# Flat ultrasonic motor for instrument drives

**Who needs it, and why**
- Makers of optical and laboratory instruments turn and hold small loads in quiet rooms. Their geared motors hum, have backlash, and draw current just to stand still.
- We want a travelling-wave ultrasonic motor without gearing that replaces them.

**What it must do**
- Give 0.5 N m at 100 rpm, and 150 rpm without load, both ways and endlessly.
- Swing 1 kg on a 50 mm arm. The shaft may point any way, with up to 10 N on its tip.
- Hold 0.9 N m with the power off.
- Show no play when the load reverses, and no audible squeal.
- Last 1,000 hours of intermittent running.

**Size and mass**
- Housing within 75 x 75 mm, and 30 mm deep without the shaft.
- At most 300 g.

**What it must fit**
- Metal mounting plate: M4 screws on a 52 mm square, entering the motor's front by 5 mm, and a central opening of 50 mm.
- Driven hub: shaft 8 mm h7, standing 19 mm out of the housing, with a flat 12 mm long and 7 mm across.
- Existing driver: two phases of 130 V rms near 40 kHz, a quarter period apart, up to 0.35 A each; one feedback input; an earthed common.
- Driver socket: five ways at 1.25 mm pitch, polarised, one way for earth.

**Safety and surroundings**
- Metal that can be touched stays earthed if any one conductor in the lead breaks.
- A 20 N pull on the lead must not reach the electrical connections.
- Indoors, dry and clean, 10 to 35 °C.

**Business**
- 1,000 motors a year.
- A premium component: quiet running and holding matter more than price.
- Processes and suppliers are open.

# The design

## Holding torque sets the press force

The hardest number is 0.9 N m without power. The 1 kg load on its arm asks only 9.8 N x 0.05 m = 0.49 N m. A travelling-wave motor drives and holds through the same friction track, so track radius, press force and friction settle both.

The mounting screws limit the radius. Their holes lie 36.8 mm from the axis, and an M4 thread reaches in to 34.8 mm. A 75 mm case with 2 mm walls would have a cavity of 35.5 mm radius, which cuts into those threads. I take a 63 mm cavity, which leaves 3.3 mm beside them, and a 67 mm case. Inside goes a stator 60 mm across, with a track from 54 to 59 mm.

A 50 mm stator would save some mass. With the same track width its mean radius falls from 28.25 to 23.25 mm, so it needs 213 N where the large one needs 175 N, and the pressure averaged over the lining rises from 0.39 to 0.58 MPa. Life is a target, so the large ring wins.

At 175 N, holding 0.9 N m takes a friction of 0.9 / (175 x 0.02825) = 0.18. Filled PTFE, at 0.1 to 0.2, cannot promise that. Fine-weave phenolic with graphite should give 0.25 or more on dry bronze, or 1.2 N m.

## Nine waves round a bronze ring

The stator is one piece of phosphor bronze. Under its ring lies a bought piezoceramic ring, 60 x 45 x 0.5 mm. Each phase feeds eight sectors of 20 degrees, and gaps of 10 and 30 degrees set the two groups a quarter wave apart. At 9 nF a phase takes 2π x 40 kHz x 9 nF x 130 V = 0.29 A.

At 150 rpm the track moves at 15.7 rad/s x 28.25 mm = 0.44 m/s. At 40 kHz the tooth tips must therefore swing by about 1.8 µm each way. Fifty-four teeth, six to a wave, raise the contact above the bending ring and so lengthen that swing. Slots 1 mm wide and 2 mm deep leave 2.5 mm of ring below.

A 0.8 mm web joins the ring to the screwed hub and keeps the vibration out of the case. The press force tips stator and rotor apart by an estimated 20 minutes of arc, so the tooth tops rise outward by that angle.

## Pressing the rotor without adding depth

A coil spring round the shaft is the obvious choice. With 2.4 mm wire on a 20 mm mean diameter, 175 N gives 8 x 175 x 20 / (π x 2.4³) = 645 MPa, which is bearable. But four coils are 9.6 mm high when shut, and the body would pass 34 mm.

A disc spring of 0.4 mm hardened 420 stainless, with a 1.2 mm cone, is 1.0 mm high under load. Its force also stays nearly level: an estimated 170 to 182 N between 0.5 and 0.7 mm of travel. A tenth of a millimetre of lining wear then hardly changes the torque.

A shim of 0.2 to 0.8 mm above the front bearing trims the force. It sits under a separate bearing cap, so the cover stays on when the force is reset.

## Torque to the shaft without play

A key or spline would let the rotor settle on the teeth, but it needs clearance, and clearance is play. Screwing the rotor's centre to the shaft removes the play, but then the stiff rotor sets the press force in place of the spring.

So the spring carries the torque. Its centre is screwed to a shaft flange, and its rim is bonded to a 1 mm silicone sheet, which is bonded to the rotor.
- **Screws:** three M2 at 0.3 N m clamp with about 750 N each. That holds 2,250 N x 0.15 x 8.5 mm = 2.9 N m. They must be class 8.8, since 750 N on 2.07 mm² is 362 MPa before twisting.
- **Bond:** a band 2 mm wide at 23 mm radius sees 0.14 MPa at 0.9 N m.

The silicone also damps the rotor's thin web against squeal. The price is some elastic wind-up, up to about 0.3 degree at rated torque if the shear modulus is 0.6 MPa.

## Shaft and bearings

The shaft is 303 stainless. A 608 bearing in front takes the 175 N, and a 688 in the base only guides. With 10 N on the shaft's tip, 24.5 mm beyond the front bearing's middle, the bearings see 25 and 15 N. With the shaft upright, the load on its arm puts 0.49 N m / 16.5 mm = 30 N on each; tilted, where arm and overhang add up, the front one sees up to 38 N. For the 608 that makes an equivalent load near 290 N against a rating of about 3.3 kN, or over 1,000 million turns. The motor needs 9 million at most.

An inward push below the press force only unloads the cap. A harder one brings the shaft's collar onto the rear bearing after 0.5 mm, before the spring is flat.

## Case at a thousand a year

Die casting would need a die each for base and cover, and the bearing seats, register and threads would still be machined. At this volume I mill base and cover from 6061 plate and turn their fits in one setting each. The cap, rotor, stator and shaft are turned, the rotor from 7075. The spring is laser-cut, then coned and hardened in a tool.

The case screws enter from the back on the same axes as the mounting threads, so four corners serve both. Four shallow rings mark the front face.

## Lead and earth

A flexible circuit under the ceramic touches each electrode. Its tail runs round the stator's seat to the lead, so the solder joints are away from the wave, and the stator can stand on edge while the lead is fitted.

A sleeve 3 mm across, crimped on the jacket, cannot pass the 2.1 mm neck in the floor, so it takes a pull. A rubber grommet fills the opening at the seam.

The case is earthed twice: by the shield through a solder tag, and by the common through the ceramic's upper electrode and the stator. Anodising insulates, so the contact places must be bare.

## Order of assembly and service

1. Bond ceramic and circuit under the stator in a jig.
2. Press dowels and rear bearing into the base, the bearing with retaining compound because warm aluminium loosens it.
3. Fit the soldered lead and the tag, then screw the stator down from the back.
4. Bond and lap the lining on the rotor. Press the front bearing on the shaft, screw on the spring, and bond the rotor to it.
5. Lower this spindle in, and fit the cover.
6. Measure the force, choose the shim, and fit the cap.

For a new shim the driven hub comes off the shaft, and then only the three cap screws come out. The 29 mm flange cannot pass the cover's 28 mm bore, so the spindle stays in.

## Check against the brief

- **0.5 N m at 100 rpm, 150 rpm unloaded, both ways:** to be tested. Resonance and tip motion are estimates.
- **1 kg on 50 mm, 10 N on the tip, any attitude:** the bearings meet it, at over 1,000 million turns for 9 million. A level arm leaves 0.01 of the 0.5 N m to speed it up at 100 rpm; the buyer has to say how fast it must start, and the drive torque is to be tested as above.
- **Hold 0.9 N m unpowered:** 1.2 N m by calculation; to be tested, since it rests on the lining's friction.
- **No play:** met in rotation, every joint in the torque's path being clamped, bonded or pressed. The wind-up remains, and under a side load that reverses, the sliding fit in the rear bearing gives about 0.01 mm and the front bearing's H7 seat up to 0.03 mm, to which the rear bearing's own clearance adds. Whether that and the wind-up are allowed is to be asked of the buyer; if not, the bearings need closer fits and the rubber more stiffness.
- **No squeal:** to be tested.
- **1,000 hours:** to be tested. Lining wear and fatigue of the stator's web decide it. The web's stress has to be worked out first.
- **Housing:** met, 67 x 67 x 26 mm of 75 x 75 x 30 mm.
- **Mass:** met, about 260 g of 300 g.
- **Mounting plate:** met. M4 threads on the 52 mm square are 6 mm deep for 5 mm of screw, and the 49 mm boss passes the 50 mm opening.
- **Shaft and hub:** met, 8 mm h7, 19 mm out, flat 12 mm long and 7 mm across.
- **Driver and socket:** 0.29 A a phase of 0.35 A by calculation, to be tested, since the ceramic's capacitance varies; the plug has five polarised ways at 1.25 mm, for both phases, feedback, common and earth, but its series must still be matched to the socket. The resonance is to be swept on each stator.
- **Earth after one break:** to be tested on each motor. Two paths reach the base, but cover and cap depend on their screws for contact, and the shaft on its bearings. Grease can break the shaft's path as it turns; if so, a sliding contact must be added.
- **20 N pull:** to be tested. The sleeve bears on only 0.45 mm each side.
- **Surroundings:** suited to dry, clean rooms only. Nothing is sealed, and oil on the track would cost holding torque. About 10 W of heat leaves through the mounting face; the temperature is to be tested, in rooms at 10 and 35 °C.
- **1,000 a year:** not shown. None of the processes needs a casting die, but the machining, curing and test time per motor has to be worked out.
- **Cost:** not costed.

design.py (build123d, millimetres) builds the pieces and their assembly, and ends with product, the parts list, where each made piece names the folder of its shop programs. Its other words: bodies: what moves as one, the first standing still; joins: how the copies of a body hold; joints: a tree, each at 0 in the pose drawn; cables: drawn only; order: each copy with the way it comes from, and how far; show: about six seconds of the product at work; yearly: how many are made in a year; spec: the ratings, loads, sizes and flows of such a product; drives: what moves each axis; tools: tool points with their payload.

FILE: design.py
"""Ring-type travelling-wave ultrasonic motor, 60 mm class: 0.5 N m at 100 rpm, without gearing."""

import math

from build123d import *


# Throughout
EDGE = 0.3  # broken edges and lead-ins
SLIP = 0.04  # play of a pilot in its bore, taken off the pilot
PRESS, DOWEL_PRESS = 0.01, 0.02  # interference of the rear bearing and of the dowels in the base, taken off the hole
DRILL_POINT = 118
TAP_DRILL = {2: 1.6, 2.5: 2.05, 3: 2.5, 4: 3.3}
PITCH = {2: 0.4, 2.5: 0.45, 3: 0.5, 4: 0.7}
CLEARANCE = {2: 2.4, 2.5: 2.9, 3: 3.4}

# Case
CASE = 67  # across flats
CORNER = 10  # cut off each side, at 45 degrees
HOLE_SQUARE = 52
MOUNT_THREAD, MOUNT_DEPTH, MOUNT_DRILL_DEPTH = 4, 6, 7.3  # four M4 in the front face
CASE_THREAD, CASE_THREAD_DEPTH = 2.5, 4.5  # the case screws enter the same corners from the back
CAVITY_D = 63  # also the register between base and cover
DOWEL_D, DOWEL_L, DOWEL_PLAY = 2.5, 8, 0.2  # dowels that clock cover and stator
COVER_DOWEL = (-30, 19)
STATOR_DOWEL = (12, 0)

# Base
BASE_T = 4
FLOOR_Z = 3
SEAT_D, SEAT_Z = 30, 5.5  # the stator's seat, level with the top of the register
REGISTER_BORE = 61
PILOT_D, PILOT_H = 18, 2  # centres the stator
REAR_BEARING_Z = 1.5  # shoulder for the rear bearing's outer ring
REAR_RELIEF_D, REAR_RELIEF_Z = 14, 1  # clears its inner ring and the shaft's end
CASE_HEAD_BORE, CASE_HEAD_DEPTH = 5.3, 2.6  # for a plain or knurled ISO 4762 head
STATOR_THREAD, STATOR_SCREWS, STATOR_SCREW_R, STATOR_SCREW_START = 3, 3, 12, 60
STATOR_HEAD_SUNK = 0.5
BAY_X, BAY_L, BAY_W, BAY_R, BAY_Z = 21, 10.5, 16, 3, 1  # bay in the floor where the cores fan out
NECK_W = 2.1  # from the grommet to the bay: it passes the cable and stops its crimped sleeve
GROUND_THREAD, GROUND_SCREW, TAG_ANGLE = 2, (12, -15), 40

# Grommet: keyed into the base by its flange, and squeezed onto the cable by the cover
GROMMET_W, GROMMET_L, GROMMET_H = 5, 3.5, 3.7
GROMMET_FLANGE_W, GROMMET_FLANGE_T = 9, 2.5
GROMMET_SQUEEZE = 0.5
GROMMET_Z = BASE_T + GROMMET_SQUEEZE - GROMMET_H
GROMMET_FLANGE_X = CASE / 2 - GROMMET_L - GROMMET_FLANGE_T / 2
CABLE_D, CORE_D = 2, 0.6
CABLE_Z = GROMMET_Z + GROMMET_H / 2
SLEEVE_D, SLEEVE_L = 3, 2.5  # crimped on the jacket, it takes a pull on the cable off the solder
SLEEVE_X = BAY_X + BAY_L / 2 - SLEEVE_L

# Cover
COVER_H = 13
BOSS_D, BOSS_H = 49, 5.5
CAVITY_H = 11
DOME_D = 43  # room for the shaft's flange, up to the level of the front face
CAP_BORE = 28
RINGS, RING_FIRST_R, RING_STEP, RING_DEPTH = 4, 28, 3.75, 0.4  # 90 degree grooves in the front face
COVER_DOWEL_DEPTH = 4.5

# Bearing cap
CAP_RIM_T = 2
CAP_LAND_D, CAP_LAND_H = 45, 1.5  # the cap seats on this land, which leaves a gap under its rim
CAP_SPIGOT_H = 5
CAP_POCKET_H = 7  # for the front bearing and the shim
CAP_RELIEF_D, CAP_RELIEF_H = 15, 0.5  # clears the bearing's inner ring
CAP_HOLE = 8.4
CAP_THREAD, CAP_SCREWS, CAP_SCREW_R, CAP_SCREW_START = 2, 3, 19, 90  # evenly spaced
CAP_HEAD_BORE, CAP_HEAD_DEPTH = 4.4, 2.3
CAP_H = CAP_SPIGOT_H + CAP_LAND_H + CAP_RIM_T

# Stator: nine waves round the ring, six teeth to a wave
STATOR_D, STATOR_H = 60, 4.5
STATOR_RING_BORE = 45
TEETH, SLOT_W, SLOT_DEPTH = 54, 1, 2
TOOTH_TOP_BORE = 51  # the teeth slope down inside this
TOOTH_SLOPE = 20 / 60  # the tops rise outward by the 20 minutes that the preload tips stator and rotor apart
TOOTH_DROP = (STATOR_D - 2 * EDGE - TOOTH_TOP_BORE) / 2 * math.tan(math.radians(TOOTH_SLOPE))
HUB_T = 3
WEB_Z, WEB_T, WEB_FILLET = 1, 0.8, 0.5  # keeps the vibration out of the hub
PIEZO_T = 0.5
WAVES, SECTORS = 9, 8  # each phase has eight sectors of half a wave
NOTCH_D = 1.5  # keys ceramic and flexible circuit in the bonding jig

# Flexible circuit: one copper layer between polyimide films. Its ring lies on the ceramic. Its tail runs round the stator's seat
# to the cable, keeps the wave from the solder joints, and is slack enough to stand the stator on edge
FLEX_D, FLEX_T, FLEX_CORNER = 54, 0.1, 0.5
TAIL_D, TAIL_BORE, TAIL_END, TAIL_ROOT = 42.5, 32.5, -26, 270  # from its free end to its root, in degrees
TAIL_W = (TAIL_D - TAIL_BORE) / 2
FLEX_PAD_R, FLEX_PAD_STEP, FLEX_PAD_HOLE = 17.6, 13, 0.7  # for the cable's cores, 13 degrees apart
TAPE_W, TAPE_L, TAPE_ANGLE = 4, 8, 40  # foam tape that holds the tail's end on the floor
CORES = ("A", "FB", "COM", "B")
FLEX_PAD_ANGLES = [((len(CORES) - 1) / 2 - k) * FLEX_PAD_STEP for k in range(len(CORES))]

# Rotor, lining and damping sheet
ROTOR_D, ROTOR_H, RIM_BORE = 59, 3.4, 54
ROTOR_FLOOR = 2  # top of web and centre, above the rim's underside
ROTOR_WEB_T, ROTOR_CENTRE_D, ROTOR_CENTRE_T = 0.8, 43, 1.8
ROTOR_BORE = 10  # H7: the shaft's collar centres it and lets it settle on the teeth
ROTOR_HOLE = 5  # clears the head of a spring screw, and passes its driver
LINING_T = 0.2  # as faced and lapped on the rotor
SHEET_D, SHEET_T = 53.5, 1
SHEET_BORE = 24

# Disc spring. Its land is screwed to the shaft's flange, and its rim is bonded to the rotor through the rubber: a drive without play.
# The cap closes the stack by SPRING_TRAVEL: the spring gives 0.6 and then presses with about 175 N (170 to 182 N from 0.5 to 0.7),
# the rubber gives 0.1, and stator, rotor and bearing 0.1. All are drawn unloaded, the rim the whole travel deep in the rubber
SPRING_D = 48
SPRING_T, SPRING_CONE, SPRING_LAND_D, SPRING_TRAVEL = 0.4, 1.2, 24, 0.8
SPRING_HOLE, SPRING_HOLES, SPRING_HOLE_RADII = 5, 6, (19, 17)  # two staggered circles
SPRING_BORE = ROTOR_BORE + 0.3
SPRING_THREAD, SPRING_SCREWS, SPRING_SCREW_R = 2, 3, 8.5  # at 0.3 N m each they hold 2.9 N m by friction

# Bearings: bore, outside, width, outside of the inner ring
BEARING_608 = (8, 22, 7, 12.5)
BEARING_688 = (8, 16, 5, 10.6)
SHIELD_GAP = 0.4  # between shield and inner ring, on the diameter
SHIM_D, SHIM_BORE, SHIM_T = 21, 15.06, 0.5  # DIN 988, under the cap: stacked from 0.2 to 0.8 to set the preload

# Heights above the back face
COVER_Z = BASE_T
BOSS_TOP = COVER_Z + COVER_H + BOSS_H
CAP_Z = BOSS_TOP - CAP_SPIGOT_H
CAP_TOP = CAP_Z + CAP_H
PIEZO_Z = SEAT_Z - PIEZO_T
FLEX_Z = PIEZO_Z - FLEX_T
LINING_Z = SEAT_Z + STATOR_H
ROTOR_Z = LINING_Z + LINING_T
SHEET_Z = ROTOR_Z + ROTOR_FLOOR
SPRING_Z = SHEET_Z + SHEET_T - SPRING_TRAVEL
SHIM_Z = CAP_Z + CAP_POCKET_H - SHIM_T
FRONT_BEARING_Z = SHIM_Z - BEARING_608[2]
SHAFT_Z = REAR_BEARING_Z + 0.4  # its end stays clear of the floor when it is pushed to its stop

# Shaft; its heights count from its rear end
SHAFT_D, SHAFT_OUT = 8, 19
SHAFT_SEAT_D = SHAFT_D + 0.005  # k5 in the front bearing
SHAFT_SLIP_D = SHAFT_D - 0.01  # h7 at the output end, g6 in the rear bearing
FLAT_L, FLAT_DEPTH, FLAT_ANGLE = 12, 1, 235
FLANGE_D, FLANGE_T = 29, 2
SHOULDER_D = 12  # bears on the front bearing's inner ring
COLLAR_D = ROTOR_BORE - SLIP  # centres rotor and spring
STOP_GAP = 0.5  # the collar's end meets the rear bearing if the shaft is pushed in
RELIEF_D, RELIEF_W = 7.6, 1.1  # run-outs for the grinding wheel
CENTRE_D, CENTRE_DEPTH, CENTRE_MOUTH = 1.6, 3.5, 3.35  # DIN 332 A1.6, 60 degrees
SHAFT_L = CAP_TOP + SHAFT_OUT - SHAFT_Z
STOP_AT = REAR_BEARING_Z + BEARING_688[2] + STOP_GAP - SHAFT_Z
FLANGE_AT = SPRING_Z + SPRING_CONE + SPRING_T - SHAFT_Z
FLANGE_TOP = FLANGE_AT + FLANGE_T
SHOULDER_AT = FRONT_BEARING_Z - SHAFT_Z
SEAT_END = SHOULDER_AT + BEARING_608[2]

# Plug: crimp contacts at 1.25 pitch, polarised by two ribs
WAYS = (*CORES, "EARTH")  # the shield earths the case through a contact of its own
PLUG_W, PLUG_L, PLUG_H, PLUG_PITCH = 6.6, 6, 3, 1.25
PLUG_FLANGE_W, PLUG_FLANGE_L = 7.4, 1
PLUG_RIB, PLUG_CAVITY_W, PLUG_CAVITY_H, PLUG_WALL = 0.5, 0.9, 1.6, 0.6
PLUG_AT, PLUG_ANGLE = (-50.5, -21.5), 130
PLUG_WAYS = [((len(WAYS) - 1) / 2 - k) * PLUG_PITCH for k in range(len(WAYS))]

# Standard screws: thread, length, head across, head high
CASE_SCREW = (CASE_THREAD, 5, 4.5, 2.5)  # ISO 4762
STATOR_SCREW = (STATOR_THREAD, 8, 6.72, 1.86)  # ISO 10642
CAP_SCREW = (CAP_THREAD, 6, 4, 1.6)  # ISO 7045
SPRING_SCREW = (SPRING_THREAD, 3, 4, 1.6)  # ISO 7045
TAG_SCREW = (GROUND_THREAD, 3, 4, 1.6)  # ISO 7045
TAG_RING, TAG_HOLE, TAG_T, TAG_W, TAG_EYE, TAG_EYE_AT = 4.2, 2.2, 0.3, 2.2, 1, 7.9  # solder tag M2

UP = (Align.CENTER, Align.CENTER, Align.MIN)
DOWN = (Align.CENTER, Align.CENTER, Align.MAX)


def polar(radius, angle):
    return radius * math.cos(math.radians(angle)), radius * math.sin(math.radians(angle))


def circle_of(radius, count, start):
    return [polar(radius, start + 360 * k / count) for k in range(count)]


def point_of(diameter, angle=DRILL_POINT):
    """Height of a drill's point."""
    return diameter / 2 / math.tan(math.radians(angle / 2))


CORNER_HOLES = [(x * HOLE_SQUARE / 2, y * HOLE_SQUARE / 2) for x, y in ((1, 1), (-1, 1), (-1, -1), (1, -1))]
STATOR_HOLES = circle_of(STATOR_SCREW_R, STATOR_SCREWS, STATOR_SCREW_START)
CAP_HOLES = circle_of(CAP_SCREW_R, CAP_SCREWS, CAP_SCREW_START)
SPRING_WINDOWS = [p for k, r in enumerate(SPRING_HOLE_RADII) for p in circle_of(r, SPRING_HOLES, k * 180 / SPRING_HOLES)]
SPRING_SCREW_HOLES = circle_of(SPRING_SCREW_R, SPRING_SCREWS, 0)
FLEX_PADS = [polar(FLEX_PAD_R, angle) for angle in FLEX_PAD_ANGLES]
NOTCH = polar(STATOR_RING_BORE / 2, TAIL_ROOT - 180)
RING_RADII = [RING_FIRST_R + k * RING_STEP for k in range(RINGS)]
STATOR_SINK_D = STATOR_SCREW[2] + 2 * STATOR_HEAD_SUNK


def section(*points):
    """A half section to revolve about Z, from (diameter, z) corners."""
    with BuildSketch(Plane.XZ) as sketch:
        with BuildLine():
            Polyline([(d / 2, z) for d, z in points], close=True)
        make_face()
    return sketch.sketch


def case_outline():
    with BuildSketch() as sketch:
        Rectangle(CASE, CASE)
        chamfer(sketch.vertices(), CORNER)
    return sketch.sketch


def grommet_outline():
    """In plan, about the middle of its flange."""
    with BuildSketch() as sketch:
        SlotOverall(GROMMET_FLANGE_W, GROMMET_FLANGE_T, rotation=90)
        Rectangle(GROMMET_FLANGE_T / 2 + GROMMET_L, GROMMET_W, align=(Align.MIN, Align.CENTER))
    return sketch.sketch


def flat_ring(outside, bore):
    with BuildSketch() as sketch:
        Circle(outside / 2)
        Circle(bore / 2, mode=Mode.SUBTRACT)
    return sketch.sketch


def make_base():
    register, pilot, top = CAVITY_D - SLIP, PILOT_D - SLIP, SEAT_Z + PILOT_H
    pocket = BEARING_688[1] - PRESS
    with BuildPart() as base:
        extrude(case_outline(), BASE_T)
        chamfer(base.edges().group_by(Axis.Z)[0] + base.edges().group_by(Axis.Z)[-1], EDGE)
        # Register, stator seat and pilot
        revolve(section((0, BASE_T), (register, BASE_T), (register, SEAT_Z - EDGE), (register - 2 * EDGE, SEAT_Z), (pilot, SEAT_Z),
                        (pilot, top - EDGE), (pilot - 2 * EDGE, top), (0, top)))
        # Pocket of the rear bearing, 16 N7
        revolve(section((0, REAR_RELIEF_Z), (REAR_RELIEF_D, REAR_RELIEF_Z), (REAR_RELIEF_D, REAR_BEARING_Z), (pocket, REAR_BEARING_Z),
                        (pocket, top - EDGE), (pocket + 2 * EDGE, top), (0, top)), mode=Mode.SUBTRACT)
        # Well under the vibrating ring
        extrude(Pos(Z=FLOOR_Z) * flat_ring(REGISTER_BORE, SEAT_D), SEAT_Z, mode=Mode.SUBTRACT)
        # Way of the cable: bay, neck, and the grommet's pocket
        with BuildSketch(Plane.XY.offset(BAY_Z)):
            with Locations((BAY_X, 0)):
                RectangleRounded(BAY_L, BAY_W, BAY_R)
                Rectangle(GROMMET_FLANGE_X - BAY_X, NECK_W, align=(Align.MIN, Align.CENTER))
        extrude(amount=SEAT_Z, mode=Mode.SUBTRACT)
        extrude(Pos(GROMMET_FLANGE_X, 0, GROMMET_Z) * grommet_outline(), SEAT_Z, mode=Mode.SUBTRACT)
        # Screws from the back, dowels, ground screw
        with Locations(*[Location((x, y, 0), (180, 0, 0)) for x, y in CORNER_HOLES]):
            CounterBoreHole(CLEARANCE[CASE_THREAD] / 2, CASE_HEAD_BORE / 2, CASE_HEAD_DEPTH)
        with Locations(*[Location((x, y, 0), (180, 0, 0)) for x, y in STATOR_HOLES]):
            CounterSinkHole(CLEARANCE[STATOR_THREAD] / 2, STATOR_SINK_D / 2, counter_sink_angle=90)
        with Locations(COVER_DOWEL, STATOR_DOWEL):
            Hole((DOWEL_D - DOWEL_PRESS) / 2)
        with Locations(GROUND_SCREW):
            Hole(GROUND_THREAD / 2)
    return base.part


def make_cover():
    top = COVER_H + BOSS_H
    core, dowel_hole = TAP_DRILL[MOUNT_THREAD], DOWEL_D + DOWEL_PLAY
    with BuildPart() as cover:
        extrude(case_outline(), COVER_H)
        chamfer(cover.edges().group_by(Axis.Z)[0] + cover.edges().group_by(Axis.Z)[-1], EDGE)
        # Boss
        revolve(section((0, COVER_H), (BOSS_D, COVER_H), (BOSS_D, top - EDGE), (BOSS_D - 2 * EDGE, top), (0, top)))
        # Cavity, and the bore that centres the cap
        revolve(section((0, 0), (CAVITY_D + 2 * EDGE, 0), (CAVITY_D, EDGE), (CAVITY_D, CAVITY_H), (DOME_D, CAVITY_H), (DOME_D, COVER_H),
                        (CAP_BORE, COVER_H), (CAP_BORE, top - EDGE), (CAP_BORE + 2 * EDGE, top), (0, top)), mode=Mode.SUBTRACT)
        # Rings in the front face
        for r in RING_RADII:
            revolve(section((2 * r, COVER_H - RING_DEPTH), (2 * (r + 2 * RING_DEPTH), COVER_H + RING_DEPTH),
                            (2 * (r - 2 * RING_DEPTH), COVER_H + RING_DEPTH)), mode=Mode.SUBTRACT)
        # Corner holes: M4 from the front for mounting, M2.5 from the back for the case screws
        with Locations(*[(x, y, COVER_H) for x, y in CORNER_HOLES]):
            Hole(TAP_DRILL[CASE_THREAD] / 2)
            Hole(core / 2, MOUNT_DRILL_DEPTH)
            Hole(MOUNT_THREAD / 2, MOUNT_DEPTH)
            with Locations((0, 0, -MOUNT_DRILL_DEPTH - point_of(core))):
                Cone(0, core / 2, point_of(core), align=UP, mode=Mode.SUBTRACT)
        with Locations(*CORNER_HOLES):
            Cylinder(CASE_THREAD / 2, CASE_THREAD_DEPTH, align=UP, mode=Mode.SUBTRACT)
        # Cap screws and dowel
        with Locations(*CAP_HOLES):
            Hole(CAP_THREAD / 2)
        with Locations(COVER_DOWEL):
            Cylinder(dowel_hole / 2, COVER_DOWEL_DEPTH, align=UP, mode=Mode.SUBTRACT)
            with Locations((0, 0, COVER_DOWEL_DEPTH)):
                Cone(dowel_hole / 2, 0, point_of(dowel_hole), align=UP, mode=Mode.SUBTRACT)
    return cover.part


def make_bearing_cap():
    spigot, rim = CAP_BORE - SLIP, CAP_SPIGOT_H + CAP_LAND_H
    pocket = BEARING_608[1]
    with BuildPart() as cap:
        revolve(section((0, 0), (spigot - 2 * EDGE, 0), (spigot, EDGE), (spigot, CAP_SPIGOT_H), (CAP_LAND_D, CAP_SPIGOT_H), (CAP_LAND_D, rim),
                        (BOSS_D - 2 * EDGE, rim), (BOSS_D, rim + EDGE), (BOSS_D, CAP_H - EDGE), (BOSS_D - 2 * EDGE, CAP_H), (0, CAP_H)))
        # Pocket of the front bearing, 22 H7; the preload bears on its shoulder through the shim
        revolve(section((0, 0), (pocket + 2 * EDGE, 0), (pocket, EDGE), (pocket, CAP_POCKET_H), (CAP_RELIEF_D, CAP_POCKET_H),
                        (CAP_RELIEF_D, CAP_POCKET_H + CAP_RELIEF_H), (0, CAP_POCKET_H + CAP_RELIEF_H)), mode=Mode.SUBTRACT)
        Hole(CAP_HOLE / 2)
        with Locations(*[(x, y, CAP_H) for x, y in CAP_HOLES]):
            CounterBoreHole(CLEARANCE[CAP_THREAD] / 2, CAP_HEAD_BORE / 2, CAP_HEAD_DEPTH)
    return cap.part


def make_stator():
    with BuildPart() as stator:
        revolve(section((PILOT_D + 2 * EDGE, 0), (STATOR_D, 0), (STATOR_D, STATOR_H - EDGE), (STATOR_D - 2 * EDGE, STATOR_H),
                        (TOOTH_TOP_BORE, STATOR_H - TOOTH_DROP), (STATOR_RING_BORE, HUB_T), (PILOT_D, HUB_T), (PILOT_D, EDGE)))
        # A groove in each face leaves the thin web between hub and ring
        extrude(flat_ring(STATOR_RING_BORE, SEAT_D), WEB_Z, mode=Mode.SUBTRACT)
        extrude(Pos(Z=WEB_Z + WEB_T) * flat_ring(STATOR_RING_BORE, SEAT_D), STATOR_H, mode=Mode.SUBTRACT)
        fillet(stator.edges().filter_by(GeomType.CIRCLE).filter_by_position(Axis.Z, WEB_Z - 0.01, WEB_Z + WEB_T + 0.01), WEB_FILLET)
        # Slots between the teeth
        with BuildSketch(Plane.XY.offset(STATOR_H - SLOT_DEPTH)):
            with PolarLocations((STATOR_D + STATOR_RING_BORE) / 4, TEETH):
                Rectangle((STATOR_D - STATOR_RING_BORE) / 2 + 2 * SLOT_W, SLOT_W)
        extrude(amount=SLOT_DEPTH, mode=Mode.SUBTRACT)
        with Locations(*STATOR_HOLES):
            Hole(STATOR_THREAD / 2)
        with Locations(STATOR_DOWEL):
            Hole((DOWEL_D + DOWEL_PLAY) / 2)
    return stator.part


def make_piezo_ring():
    """Poled in two groups of eight sectors of 20 degrees. The sensing and common electrodes lie in the wide gap, at the tail's root;
    the notch lies in the narrow gap opposite."""
    with BuildPart() as ring:
        extrude(flat_ring(STATOR_D, STATOR_RING_BORE), PIEZO_T)
        with Locations(NOTCH):
            Hole(NOTCH_D / 2)
    return ring.part


def make_flexible_circuit():
    with BuildPart() as flex:
        with BuildSketch() as outline:
            # Tail
            add(flat_ring(TAIL_D, TAIL_BORE))
            Polygon((0, 0), polar(FLEX_D, TAIL_ROOT), polar(FLEX_D, TAIL_END), align=None, mode=Mode.SUBTRACT)
            # Ring, and the root that joins both
            add(flat_ring(FLEX_D, STATOR_RING_BORE))
            with PolarLocations(TAIL_BORE / 2, 1, TAIL_ROOT):
                Rectangle((STATOR_RING_BORE - TAIL_BORE) / 2 + 1, TAIL_W, align=(Align.MIN, Align.CENTER))
            # Round the corners of the root and of the tail's end, so that the film does not tear
            fillet([v for v in outline.vertices() if v.Y < -TAIL_W and abs(v.X) > TAIL_W / 4], FLEX_CORNER)
        extrude(amount=FLEX_T)
        with Locations(NOTCH):
            Hole(NOTCH_D / 2)
        with Locations(*FLEX_PADS):
            Hole(FLEX_PAD_HOLE / 2)
    return flex.part


def make_foam_tape():
    """As pressed between floor and tail."""
    with BuildPart() as tape:
        Box(TAPE_W, TAPE_L, FLEX_Z - FLOOR_Z, align=UP)
    return tape.part


def make_rotor():
    centre = ROTOR_FLOOR - ROTOR_CENTRE_T
    with BuildPart() as rotor:
        revolve(section((ROTOR_BORE, centre), (RIM_BORE, centre), (RIM_BORE, 0), (ROTOR_D, 0), (ROTOR_D, ROTOR_H - EDGE),
                        (ROTOR_D - 2 * EDGE, ROTOR_H), (RIM_BORE + 2 * EDGE, ROTOR_H), (RIM_BORE, ROTOR_H - EDGE), (RIM_BORE, ROTOR_FLOOR),
                        (ROTOR_BORE + 2 * EDGE, ROTOR_FLOOR), (ROTOR_BORE, ROTOR_FLOOR - EDGE)))
        # The thin web keeps the rim's vibration from the centre
        extrude(flat_ring(RIM_BORE, ROTOR_CENTRE_D), ROTOR_FLOOR - ROTOR_WEB_T, mode=Mode.SUBTRACT)
        with Locations(*SPRING_SCREW_HOLES):
            Hole(ROTOR_HOLE / 2)
    return rotor.part


def make_friction_lining():
    with BuildPart() as lining:
        extrude(flat_ring(ROTOR_D, RIM_BORE), LINING_T)
    return lining.part


def make_damping_sheet():
    with BuildPart() as sheet:
        extrude(flat_ring(SHEET_D, SHEET_BORE), SHEET_T)
    return sheet.part


def make_disc_spring():
    with BuildPart() as spring:
        revolve(section((0, SPRING_CONE), (SPRING_LAND_D, SPRING_CONE), (SPRING_D, 0), (SPRING_D, SPRING_T),
                        (SPRING_LAND_D, SPRING_CONE + SPRING_T), (0, SPRING_CONE + SPRING_T)))
        Hole(SPRING_BORE / 2)
        with Locations(*SPRING_SCREW_HOLES):
            Hole(CLEARANCE[SPRING_THREAD] / 2)
        with Locations(*SPRING_WINDOWS):
            Hole(SPRING_HOLE / 2)
    return spring.part


def make_shaft():
    cone = point_of(CENTRE_MOUTH - CENTRE_D, 60)
    with BuildPart() as shaft:
        revolve(section((0, 0), (SHAFT_SLIP_D - 2 * EDGE, 0), (SHAFT_SLIP_D, EDGE), (SHAFT_SLIP_D, STOP_AT), (COLLAR_D - 2 * EDGE, STOP_AT),
                        (COLLAR_D, STOP_AT + EDGE), (COLLAR_D, FLANGE_AT), (FLANGE_D, FLANGE_AT), (FLANGE_D, FLANGE_TOP - EDGE),
                        (FLANGE_D - 2 * EDGE, FLANGE_TOP), (SHOULDER_D, FLANGE_TOP), (SHOULDER_D, SHOULDER_AT), (SHAFT_SEAT_D, SHOULDER_AT),
                        (SHAFT_SEAT_D, SEAT_END), (SHAFT_SLIP_D, SEAT_END), (SHAFT_SLIP_D, SHAFT_L - EDGE), (SHAFT_SLIP_D - 2 * EDGE, SHAFT_L),
                        (0, SHAFT_L)))
        # Threads for the spring's screws, under the front bearing
        with Locations(*SPRING_SCREW_HOLES):
            Hole(SPRING_THREAD / 2)
        # Run-outs beside both ground journals
        for z in (STOP_AT - RELIEF_W, SHOULDER_AT):
            extrude(Pos(Z=z) * flat_ring(SHOULDER_D, RELIEF_D), RELIEF_W, mode=Mode.SUBTRACT)
        # Centre holes
        for end, way in ((0, 1), (SHAFT_L, -1)):
            revolve(section((0, end), (CENTRE_MOUTH, end), (CENTRE_D, end + way * cone), (CENTRE_D, end + way * CENTRE_DEPTH),
                            (0, end + way * (CENTRE_DEPTH + point_of(CENTRE_D)))), mode=Mode.SUBTRACT)
        # Flat for the load's set screw
        with Locations((SHAFT_D / 2 - FLAT_DEPTH, 0, SHAFT_L)):
            Box(SHAFT_D, SHAFT_D, FLAT_L, align=(Align.MIN, Align.CENTER, Align.MAX), mode=Mode.SUBTRACT)
    return shaft.part


def make_grommet():
    with BuildPart() as grommet:
        extrude(grommet_outline(), GROMMET_H / 2, both=True)
        with Locations(Plane.YZ):
            Hole(CABLE_D / 2)
    return grommet.part


def make_cable_sleeve():
    """As crimped; the cable runs along +X."""
    with BuildPart() as sleeve:
        extrude(Plane.YZ * flat_ring(SLEEVE_D, CABLE_D), SLEEVE_L)
    return sleeve.part


def make_shim_ring():
    with BuildPart() as shim:
        extrude(flat_ring(SHIM_D, SHIM_BORE), SHIM_T)
    return shim.part


def make_inner_ring(bearing):
    bore, _, width, inner = bearing
    with BuildPart() as ring:
        extrude(flat_ring(inner, bore), width)
    return ring.part


def make_outer_ring(bearing):
    """With its balls and both shields, which lie a little below its faces."""
    bore, outside, width, inner = bearing
    with BuildPart() as ring:
        extrude(flat_ring(outside, inner + SHIELD_GAP), width)
        chamfer(ring.edges().filter_by(GeomType.CIRCLE).group_by(SortBy.RADIUS)[-1], EDGE)
        with Locations((0, 0, 0), (0, 0, width)):
            Cylinder((outside - (inner - bore) / 1.5) / 2, 2 * EDGE, mode=Mode.SUBTRACT)
    return ring.part


def make_socket_screw(d, length, head, high):
    with BuildPart() as screw:
        Cylinder(head / 2, high, align=UP)
        chamfer(screw.edges().sort_by(Axis.Z)[-1], 0.08 * d)
        Cylinder(d / 2, length, align=DOWN)
        chamfer(screw.edges().sort_by(Axis.Z)[0], 0.12 * d)
        with BuildSketch(Plane.XY.offset(high)):
            RegularPolygon(0.4 * d, 6, major_radius=False)
        extrude(amount=-0.55 * high, mode=Mode.SUBTRACT)
    return screw.part


def make_countersunk_screw(d, length, head, high):
    with BuildPart() as screw:
        revolve(section((0, 0), (head, 0), (d, -high), (d, 0.1 * d - length), (0.8 * d, -length), (0, -length)))
        with BuildSketch():
            RegularPolygon(d / 3, 6, major_radius=False)
        extrude(amount=-0.7 * high, mode=Mode.SUBTRACT)
    return screw.part


def make_pan_screw(d, length, head, high):
    with BuildPart() as screw:
        Cylinder(head / 2, high, align=UP)
        fillet(screw.edges().sort_by(Axis.Z)[-1], high / 2)
        Cylinder(d / 2, length, align=DOWN)
        chamfer(screw.edges().sort_by(Axis.Z)[0], 0.12 * d)
        with BuildSketch(Plane.XY.offset(high)):
            Rectangle(0.55 * head, d / 4)
            Rectangle(d / 4, 0.55 * head)
        extrude(amount=-0.6 * high, mode=Mode.SUBTRACT)
    return screw.part


def make_dowel():
    with BuildPart() as dowel:
        Cylinder(DOWEL_D / 2, DOWEL_L, align=UP)
        chamfer(dowel.edges().filter_by(GeomType.CIRCLE), DOWEL_D / 10)
    return dowel.part


def make_ground_tag():
    with BuildPart() as tag:
        with BuildSketch():
            Circle(TAG_RING / 2)
            with Locations((TAG_EYE_AT / 2, 0)):
                SlotCenterToCenter(TAG_EYE_AT, TAG_W)
        extrude(amount=TAG_T)
        Hole(TAG_HOLE / 2)
        with Locations((TAG_EYE_AT, 0)):
            Hole(TAG_EYE / 2)
    return tag.part


def make_plug_housing():
    """The cores enter at x = 0, and it mates toward +X."""
    lying = (Align.MIN, Align.CENTER, Align.MIN)
    with BuildPart() as plug:
        Box(PLUG_L, PLUG_W, PLUG_H, align=lying)
        chamfer(plug.edges().group_by(Axis.X)[-1], EDGE)
        Box(PLUG_FLANGE_L, PLUG_FLANGE_W, PLUG_H, align=lying)
        with Locations(*[(0, y, PLUG_H) for y in (PLUG_WAYS[0], PLUG_WAYS[-1])]):
            Box(PLUG_L - PLUG_FLANGE_L, PLUG_RIB, PLUG_RIB, align=lying)
        with Locations(*[(0, y, PLUG_H / 2) for y in PLUG_WAYS]):
            Box(PLUG_L - PLUG_WALL, PLUG_CAVITY_W, PLUG_CAVITY_H, align=(Align.MIN, Align.CENTER, Align.CENTER), mode=Mode.SUBTRACT)
            Box(PLUG_L, CORE_D, CORE_D, align=(Align.MIN, Align.CENTER, Align.CENTER), mode=Mode.SUBTRACT)
    return plug.part


def make_plug_contact():
    """A folded socket, open at both ends: the core is crimped in its rear."""
    lying = (Align.MIN, Align.CENTER, Align.CENTER)
    with BuildPart() as contact:
        Box(PLUG_L - 2 * PLUG_WALL, PLUG_CAVITY_W, PLUG_CAVITY_H, align=lying)
        Box(PLUG_L, CORE_D, 2 * CORE_D, align=lying, mode=Mode.SUBTRACT)
    return contact.part


if __name__ == "__main__":
    turned = (0, 0, FLAT_ANGLE)
    from_back = (180, 0, 0)
    plug = Location((*PLUG_AT, 0), (0, 0, PLUG_ANGLE))
    case_screw = make_socket_screw(*CASE_SCREW)
    stator_screw = make_countersunk_screw(*STATOR_SCREW)
    cap_screw = make_pan_screw(*CAP_SCREW)
    spring_screw = make_pan_screw(*SPRING_SCREW)
    dowel = make_dowel()
    contact = make_plug_contact()
    assembly = Compound(children=[
        Location((0, 0, 0)) * make_base(),  # Base-1
        Location((0, 0, COVER_Z)) * make_cover(),  # Cover-1
        Location((0, 0, CAP_Z)) * make_bearing_cap(),  # Bearing cap-1
        Location((0, 0, SEAT_Z)) * make_stator(),  # Stator-1
        Location((0, 0, PIEZO_Z)) * make_piezo_ring(),  # Piezo ring-1
        Location((0, 0, FLEX_Z)) * make_flexible_circuit(),  # Flexible circuit-1
        Location((*polar((TAIL_D + TAIL_BORE) / 4, TAPE_ANGLE), FLOOR_Z), (0, 0, TAPE_ANGLE)) * make_foam_tape(),  # Foam tape-1
        Location((0, 0, LINING_Z), turned) * make_friction_lining(),  # Friction lining-1
        Location((0, 0, ROTOR_Z), turned) * make_rotor(),  # Rotor-1
        Location((0, 0, SHEET_Z), turned) * make_damping_sheet(),  # Damping sheet-1
        Location((0, 0, SPRING_Z), turned) * make_disc_spring(),  # Disc spring-1
        Location((0, 0, SHAFT_Z), turned) * make_shaft(),  # Shaft-1
        Location((0, 0, SHIM_Z)) * make_shim_ring(),  # Shim ring-1
        Location((0, 0, FRONT_BEARING_Z)) * make_inner_ring(BEARING_608),  # Front bearing inner ring-1
        Location((0, 0, FRONT_BEARING_Z)) * make_outer_ring(BEARING_608),  # Front bearing outer ring-1
        Location((0, 0, REAR_BEARING_Z)) * make_inner_ring(BEARING_688),  # Rear bearing inner ring-1
        Location((0, 0, REAR_BEARING_Z)) * make_outer_ring(BEARING_688),  # Rear bearing outer ring-1
        Location((GROMMET_FLANGE_X, 0, CABLE_Z)) * make_grommet(),  # Grommet-1
        Location((SLEEVE_X, 0, CABLE_Z)) * make_cable_sleeve(),  # Cable sleeve-1
        Location((*GROUND_SCREW, FLOOR_Z), (0, 0, TAG_ANGLE)) * make_ground_tag(),  # Ground tag-1
        Location((*GROUND_SCREW, FLOOR_Z + TAG_T)) * make_pan_screw(*TAG_SCREW),  # Ground screw-1
        *[Location((*at, 0)) * dowel for at in (COVER_DOWEL, STATOR_DOWEL)],  # Dowel
        *[Location((*at, STATOR_HEAD_SUNK), from_back) * stator_screw for at in STATOR_HOLES],  # Stator screw
        *[Location((*at, CASE_HEAD_DEPTH), from_back) * case_screw for at in CORNER_HOLES],  # Case screw
        *[Location((*at, CAP_TOP - CAP_HEAD_DEPTH)) * cap_screw for at in CAP_HOLES],  # Cap screw
        *[Location((0, 0, SPRING_Z + SPRING_CONE), turned) * Location((*at, 0), from_back) * spring_screw for at in SPRING_SCREW_HOLES],  # Spring screw
        plug * make_plug_housing(),  # Plug housing-1
        *[plug * Location((PLUG_WALL, y, PLUG_H / 2)) * contact for y in PLUG_WAYS],  # Plug contact
    ])


def copies(name, count):
    return [f"{name}-{k + 1}" for k in range(count)]


def lead(diameter, finish, *stations):
    """A cable on the case through (point, heading in plan or a direction)."""
    return {"d": diameter, "finish": finish,
            "through": [["case", list(at), list(way) if isinstance(way, tuple) else [*polar(1, way), 0]] for at, way in stations]}


def at_plug(x, y, z=0.0):
    """A point in the plug's own axes; z counts from the middle of its contacts."""
    (ax, ay), (bx, by) = polar(x, PLUG_ANGLE), polar(y, PLUG_ANGLE + 90)
    return PLUG_AT[0] + ax + bx, PLUG_AT[1] + ay + by, PLUG_H / 2 + z


def core_to_pad(finish, pad):
    """From the jacket's end across the bay, and up through its hole in the tail."""
    x, y = pad
    start = (JACKET_END[0], y * CORE_D / FLEX_PADS[0][1], CABLE_Z)
    heading = math.degrees(math.atan2(y - start[1], x - start[0]))
    dx, dy = polar(FLEX_Z - CABLE_Z, heading)
    return lead(CORE_D, finish, (start, 180), ((x - dx, y - dy, CABLE_Z), heading), ((x, y, FLEX_Z), (0, 0, 1)))


# The cable as it lies on the bench: x, y and heading
CABLE_LOOP = [(41, -9, -72), (44, -23, -88), (42, -35, -115), (35, -45, -140), (24, -51, -162), (12, -53, 175), (-6, -49, 166),
              (-23, -45, 160), (-33, -40, 148), (-40, -34, 130)]
JACKET_PAST_SLEEVE, JACKET_TO_PLUG = 1.5, 3.5  # the jacket keeps the sleeve's edge off the cores
JACKET_END = (SLEEVE_X - JACKET_PAST_SLEEVE, 0, CABLE_Z)
CORE_FINISHES, SHIELD_FINISH = ("red plastic", "yellow plastic", "black plastic", "white plastic"), "tinned"
TAG_EYE_XY = [a + b for a, b in zip(GROUND_SCREW, polar(TAG_EYE_AT, TAG_ANGLE))]
PLUG = "crimp plug, 5 ways at 1.25 mm, polarised, with contacts, 150 V 1 A"  # of no named series
ABOVE, BELOW = [0, 0, 1], [0, 0, -1]

product = {
    "name": "Travelling-wave ultrasonic motor, 60 mm",
    "yearly": 1000,
    "pieces": {
        "Base": {"folder": "base", "material": "aluminium 6061-T6", "finish": "#d6d3c4 anodised aluminium"},
        "Cover": {"folder": "cover", "material": "aluminium 6061-T6", "finish": "#d6d3c4 anodised aluminium"},
        "Bearing cap": {"folder": "bearing_cap", "material": "aluminium 6061-T6", "finish": "#aeaa94 anodised aluminium"},
        "Stator": {"folder": "stator", "material": "phosphor bronze", "finish": "bronze"},
        "Flexible circuit": {"folder": "flexible_circuit", "material": "polyimide", "finish": "#c8801e plastic"},
        "Rotor": {"folder": "rotor", "material": "aluminium 7075-T6", "finish": "#dcdcd8 anodised aluminium"},
        "Friction lining": {"folder": "friction_lining", "material": "phenolic laminate", "finish": "#3a3028 plastic"},
        "Damping sheet": {"folder": "damping_sheet", "material": "silicone", "finish": "#c01828 rubber"},
        "Disc spring": {"folder": "disc_spring", "material": "stainless steel 420", "finish": "stainless steel"},
        "Shaft": {"folder": "shaft", "material": "stainless steel 303", "finish": "#8f877a stainless steel"},
        "Grommet": {"folder": "grommet", "material": "rubber EPDM", "finish": "black rubber"},
        "Piezo ring": {"bought": "piezoceramic ring PZT 60 x 45 x 0.5, silvered and poled for 9 waves, 2 x 9 nF, 130 V 40 kHz",
                       "material": "ceramic", "finish": "silver", "grams": 4.8},
        "Shim ring": {"bought": "shim ring 15 x 21 x 0.5, steel, DIN 988", "material": "steel strip, cold rolled", "finish": "steel", "grams": 0.67},
        "Foam tape": {"bought": "double-sided foam tape 8 x 2, 4 long", "material": "foam", "finish": "grey rubber", "grams": 0.03},
        "Cable sleeve": {"bought": "crimp sleeve 2 x 3 x 2.5", "material": "brass, tinned", "finish": "tinned", "grams": 0.08},
        "Front bearing inner ring": {"bought": "BEARING 608"},
        "Front bearing outer ring": {"bought": "BEARING 608"},
        "Rear bearing inner ring": {"bought": "BEARING 688"},
        "Rear bearing outer ring": {"bought": "BEARING 688"},
        "Ground tag": {"bought": "solder tag M2, straight", "material": "brass, tinned", "finish": "tinned", "grams": 0.06},
        "Ground screw": {"bought": "ISO7045 M2x3 8.8"},
        "Dowel": {"bought": "ISO2338 2.5x8"},
        "Stator screw": {"bought": "ISO10642 M3x8"},
        "Case screw": {"bought": "ISO4762 M2.5x5"},
        "Cap screw": {"bought": "ISO7045 M2x6"},
        "Spring screw": {"bought": "ISO7045 M2x3 8.8"},
        "Plug housing": {"bought": PLUG, "material": "PA6", "finish": "#ece8d8 plastic", "grams": 0.1},
        "Plug contact": {"bought": PLUG, "material": "brass, tinned", "finish": "tinned", "grams": 0.02},
    },
    "bodies": {
        "case": ["Base-1"],
        "rotor": ["Shaft-1", "Rotor-1", "Friction lining-1", "Damping sheet-1", "Disc spring-1", *copies("Spring screw", SPRING_SCREWS),
                  "Front bearing inner ring-1", "Rear bearing inner ring-1"],
    },
    # Every screw is set with thread locker, which is not listed as a join
    "joins": [
        ["Piezo ring-1", "Stator-1", "glue"],  # an epoxy film so thin that electrode and bronze touch
        ["Flexible circuit-1", "Piezo ring-1", "glue"],  # conductive adhesive on each land
        ["Foam tape-1", "Base-1", "glue"],
        ["Flexible circuit-1", "Foam tape-1", "glue"],
        ["Friction lining-1", "Rotor-1", "glue"],  # epoxy
        ["Damping sheet-1", "Rotor-1", "glue"],  # neutral-curing (alkoxy) silicone adhesive on primer, over the whole face
        ["Disc spring-1", "Damping sheet-1", "glue"],  # the same, in a band 2 wide at the spring's rim: 0.14 MPa of shear at 0.9 N m
        ["Shim ring-1", "Bearing cap-1", "glue"],  # a weak adhesive keeps it centred in the pocket while the cap goes on
        ["Front bearing inner ring-1", "Shaft-1", "press"],
        ["Rear bearing outer ring-1", "Base-1", "press"],  # with retaining compound, since the warm base lets go
        *[[dowel_copy, "Base-1", "press"] for dowel_copy in copies("Dowel", 2)],
    ],
    "joints": [{"name": "shaft", "type": "hinge", "on": "case", "moves": "rotor", "at": [0, 0, CAP_TOP], "axis": [0, 0, 1]}],
    # It runs at 150 rpm without load, and at 100 rpm with its rated torque.
    # The lining, fine-weave phenolic with graphite, has a friction of 0.25 or more on dry bronze; 0.9 N m takes 0.18.
    # It has no brake of its own: without power the friction track holds 175 N x 0.25 x 28 mm, or 1.2 N m
    "drives": [{"joint": "shaft", "by": ["Stator-1", "Rotor-1"], "rated": 0.5, "peak": 0.9, "speed": 900, "brake": True}],
    "tools": [{"on": "Shaft-1", "at": [0, 0, CAP_TOP + SHAFT_OUT], "payload_kg": 1}],
    # Supply: a separate two-phase driver on 24 V DC, which holds the fuse and the stop button; the cable ends at its plug.
    #   way 1, red:    phase A, 130 V rms at 40 kHz, 0.3 A, to eight sectors of the ceramic
    #   way 2, yellow: feedback, from the sensing electrode to the driver's input, under 1 mA
    #   way 3, black:  common return, 0.45 A, from the electrode on the stator's side; the driver earths it
    #   way 4, white:  phase B, as A and a quarter period later or earlier, to the other eight sectors
    #   way 5, bare:   earth, through the shield to the ground tag on the base; it keeps the case earthed if way 3 opens
    "cables": [
        lead(CABLE_D, "#5c554c plastic", (JACKET_END, 0), ((CASE / 2, 0, CABLE_Z), 0),
             *[((x, y, CABLE_D / 2), heading) for x, y, heading in CABLE_LOOP], (at_plug(-JACKET_TO_PLUG, 0), PLUG_ANGLE)),
        *[core_to_pad(finish, pad) for finish, pad in zip(CORE_FINISHES, FLEX_PADS)],
        lead(CORE_D, SHIELD_FINISH, ((JACKET_END[0], -CORE_D, CABLE_Z + CORE_D), 245), ((*TAG_EYE_XY, FLOOR_Z + TAG_T + CORE_D / 2), 205)),
        *[lead(CORE_D, finish, (at_plug(-JACKET_TO_PLUG, y / 4), PLUG_ANGLE), (at_plug(2 * PLUG_WALL, y), PLUG_ANGLE))
          for finish, y in zip((*CORE_FINISHES, SHIELD_FINISH), PLUG_WAYS)],
    ],
    "order": [
        {"put": ["Base-1"]},
        {"put": copies("Dowel", 2), "from": ABOVE, "travel": 10},
        {"put": ["Rear bearing outer ring-1", "Rear bearing inner ring-1"], "from": ABOVE, "travel": 10},
        # Stator, ceramic and circuit share the 45 mm bore: the bonding jig's thin sleeve centres all three in it,
        # while its key enters both notches and its pin the stator's dowel hole
        {"group": "stator", "steps": [
            {"put": ["Stator-1"]},
            {"put": ["Piezo ring-1"], "from": BELOW, "travel": 10},
            {"put": ["Flexible circuit-1"], "from": BELOW, "travel": 18},
        ]},
        # The cable, with grommet and sleeve on it, is soldered to tail and tag on the bench, and the joints are sealed with
        # neutral-curing (alkoxy) silicone.
        # The stator is held on edge over its seat, on 70 mm of free tail, while these go in and the tail's end is pressed on the tape;
        # as it comes down, the tail springs flat round the seat. The circuit is moved as a rigid piece
        {"put": ["Ground tag-1"], "from": ABOVE, "travel": 10},
        {"put": ["Ground screw-1"], "from": ABOVE, "travel": 10},
        {"put": ["Grommet-1", "Cable sleeve-1", "Foam tape-1"], "from": ABOVE, "travel": 10},
        {"put": ["@stator"], "from": ABOVE, "travel": 35},
        {"put": copies("Stator screw", STATOR_SCREWS), "from": BELOW, "travel": 15},
        {"group": "shaft with spring", "steps": [
            {"put": ["Shaft-1"]},
            {"put": ["Front bearing inner ring-1", "Front bearing outer ring-1"], "from": ABOVE, "travel": 35},
            {"put": ["Disc spring-1"], "from": BELOW, "travel": 20},
            {"put": copies("Spring screw", SPRING_SCREWS), "from": BELOW, "travel": 30},
        ]},
        # The lining is bonded oversize; on the rotor it is then trimmed, faced and lapped.
        # The shaft's collar centres the rotor while the bond to the spring cures; the spindle is then one piece
        {"group": "spindle", "steps": [
            {"put": ["Rotor-1"]},
            {"put": ["Friction lining-1"], "from": BELOW, "travel": 10},
            {"put": ["Damping sheet-1"], "from": ABOVE, "travel": 10},
            {"put": ["@shaft with spring"], "from": ABOVE, "travel": 50},
        ]},
        {"put": ["@spindle"], "from": ABOVE, "travel": 60},
        {"put": ["Cover-1"], "from": ABOVE, "travel": 170},
        {"put": copies("Case screw", len(CORNER_HOLES)), "from": BELOW, "travel": 15},
        {"group": "cap", "steps": [
            {"put": ["Bearing cap-1"]},
            {"put": ["Shim ring-1"], "from": BELOW, "travel": 15},
        ]},
        {"put": ["@cap"], "from": ABOVE, "travel": 195},
        {"put": copies("Cap screw", CAP_SCREWS), "from": ABOVE, "travel": 210},
        {"put": ["Plug housing-1", *copies("Plug contact", len(WAYS))], "from": ABOVE, "travel": 10},
    ],
    "show": [
        {"move": {"shaft": 90}, "seconds": 0.7},
        {"move": {"shaft": 180}, "seconds": 0.7},
        {"move": {"shaft": 720}, "seconds": 2, "steady": True},
        {"move": {"shaft": -360}, "seconds": 1.8, "steady": True},
        {"move": {"shaft": 0}, "seconds": 1},
    ],
    "spec": {
        "size": [None, CASE, CAP_TOP + SHAFT_OUT],
        "grams": 260,
        "volts": 130,  # not mains, but each phase of the driver's output at 40 kHz
        "watts": 15,  # taken in for 5 W at the shaft; the rest leaves through the stator's seat and the mounting face
        "mates": [["Cover-1", "M4"], ["Cover-1", f"holes {HOLE_SQUARE}"]],
        "loads": [{"joint": "shaft", "newton_metres": 0.9}],
    },
}
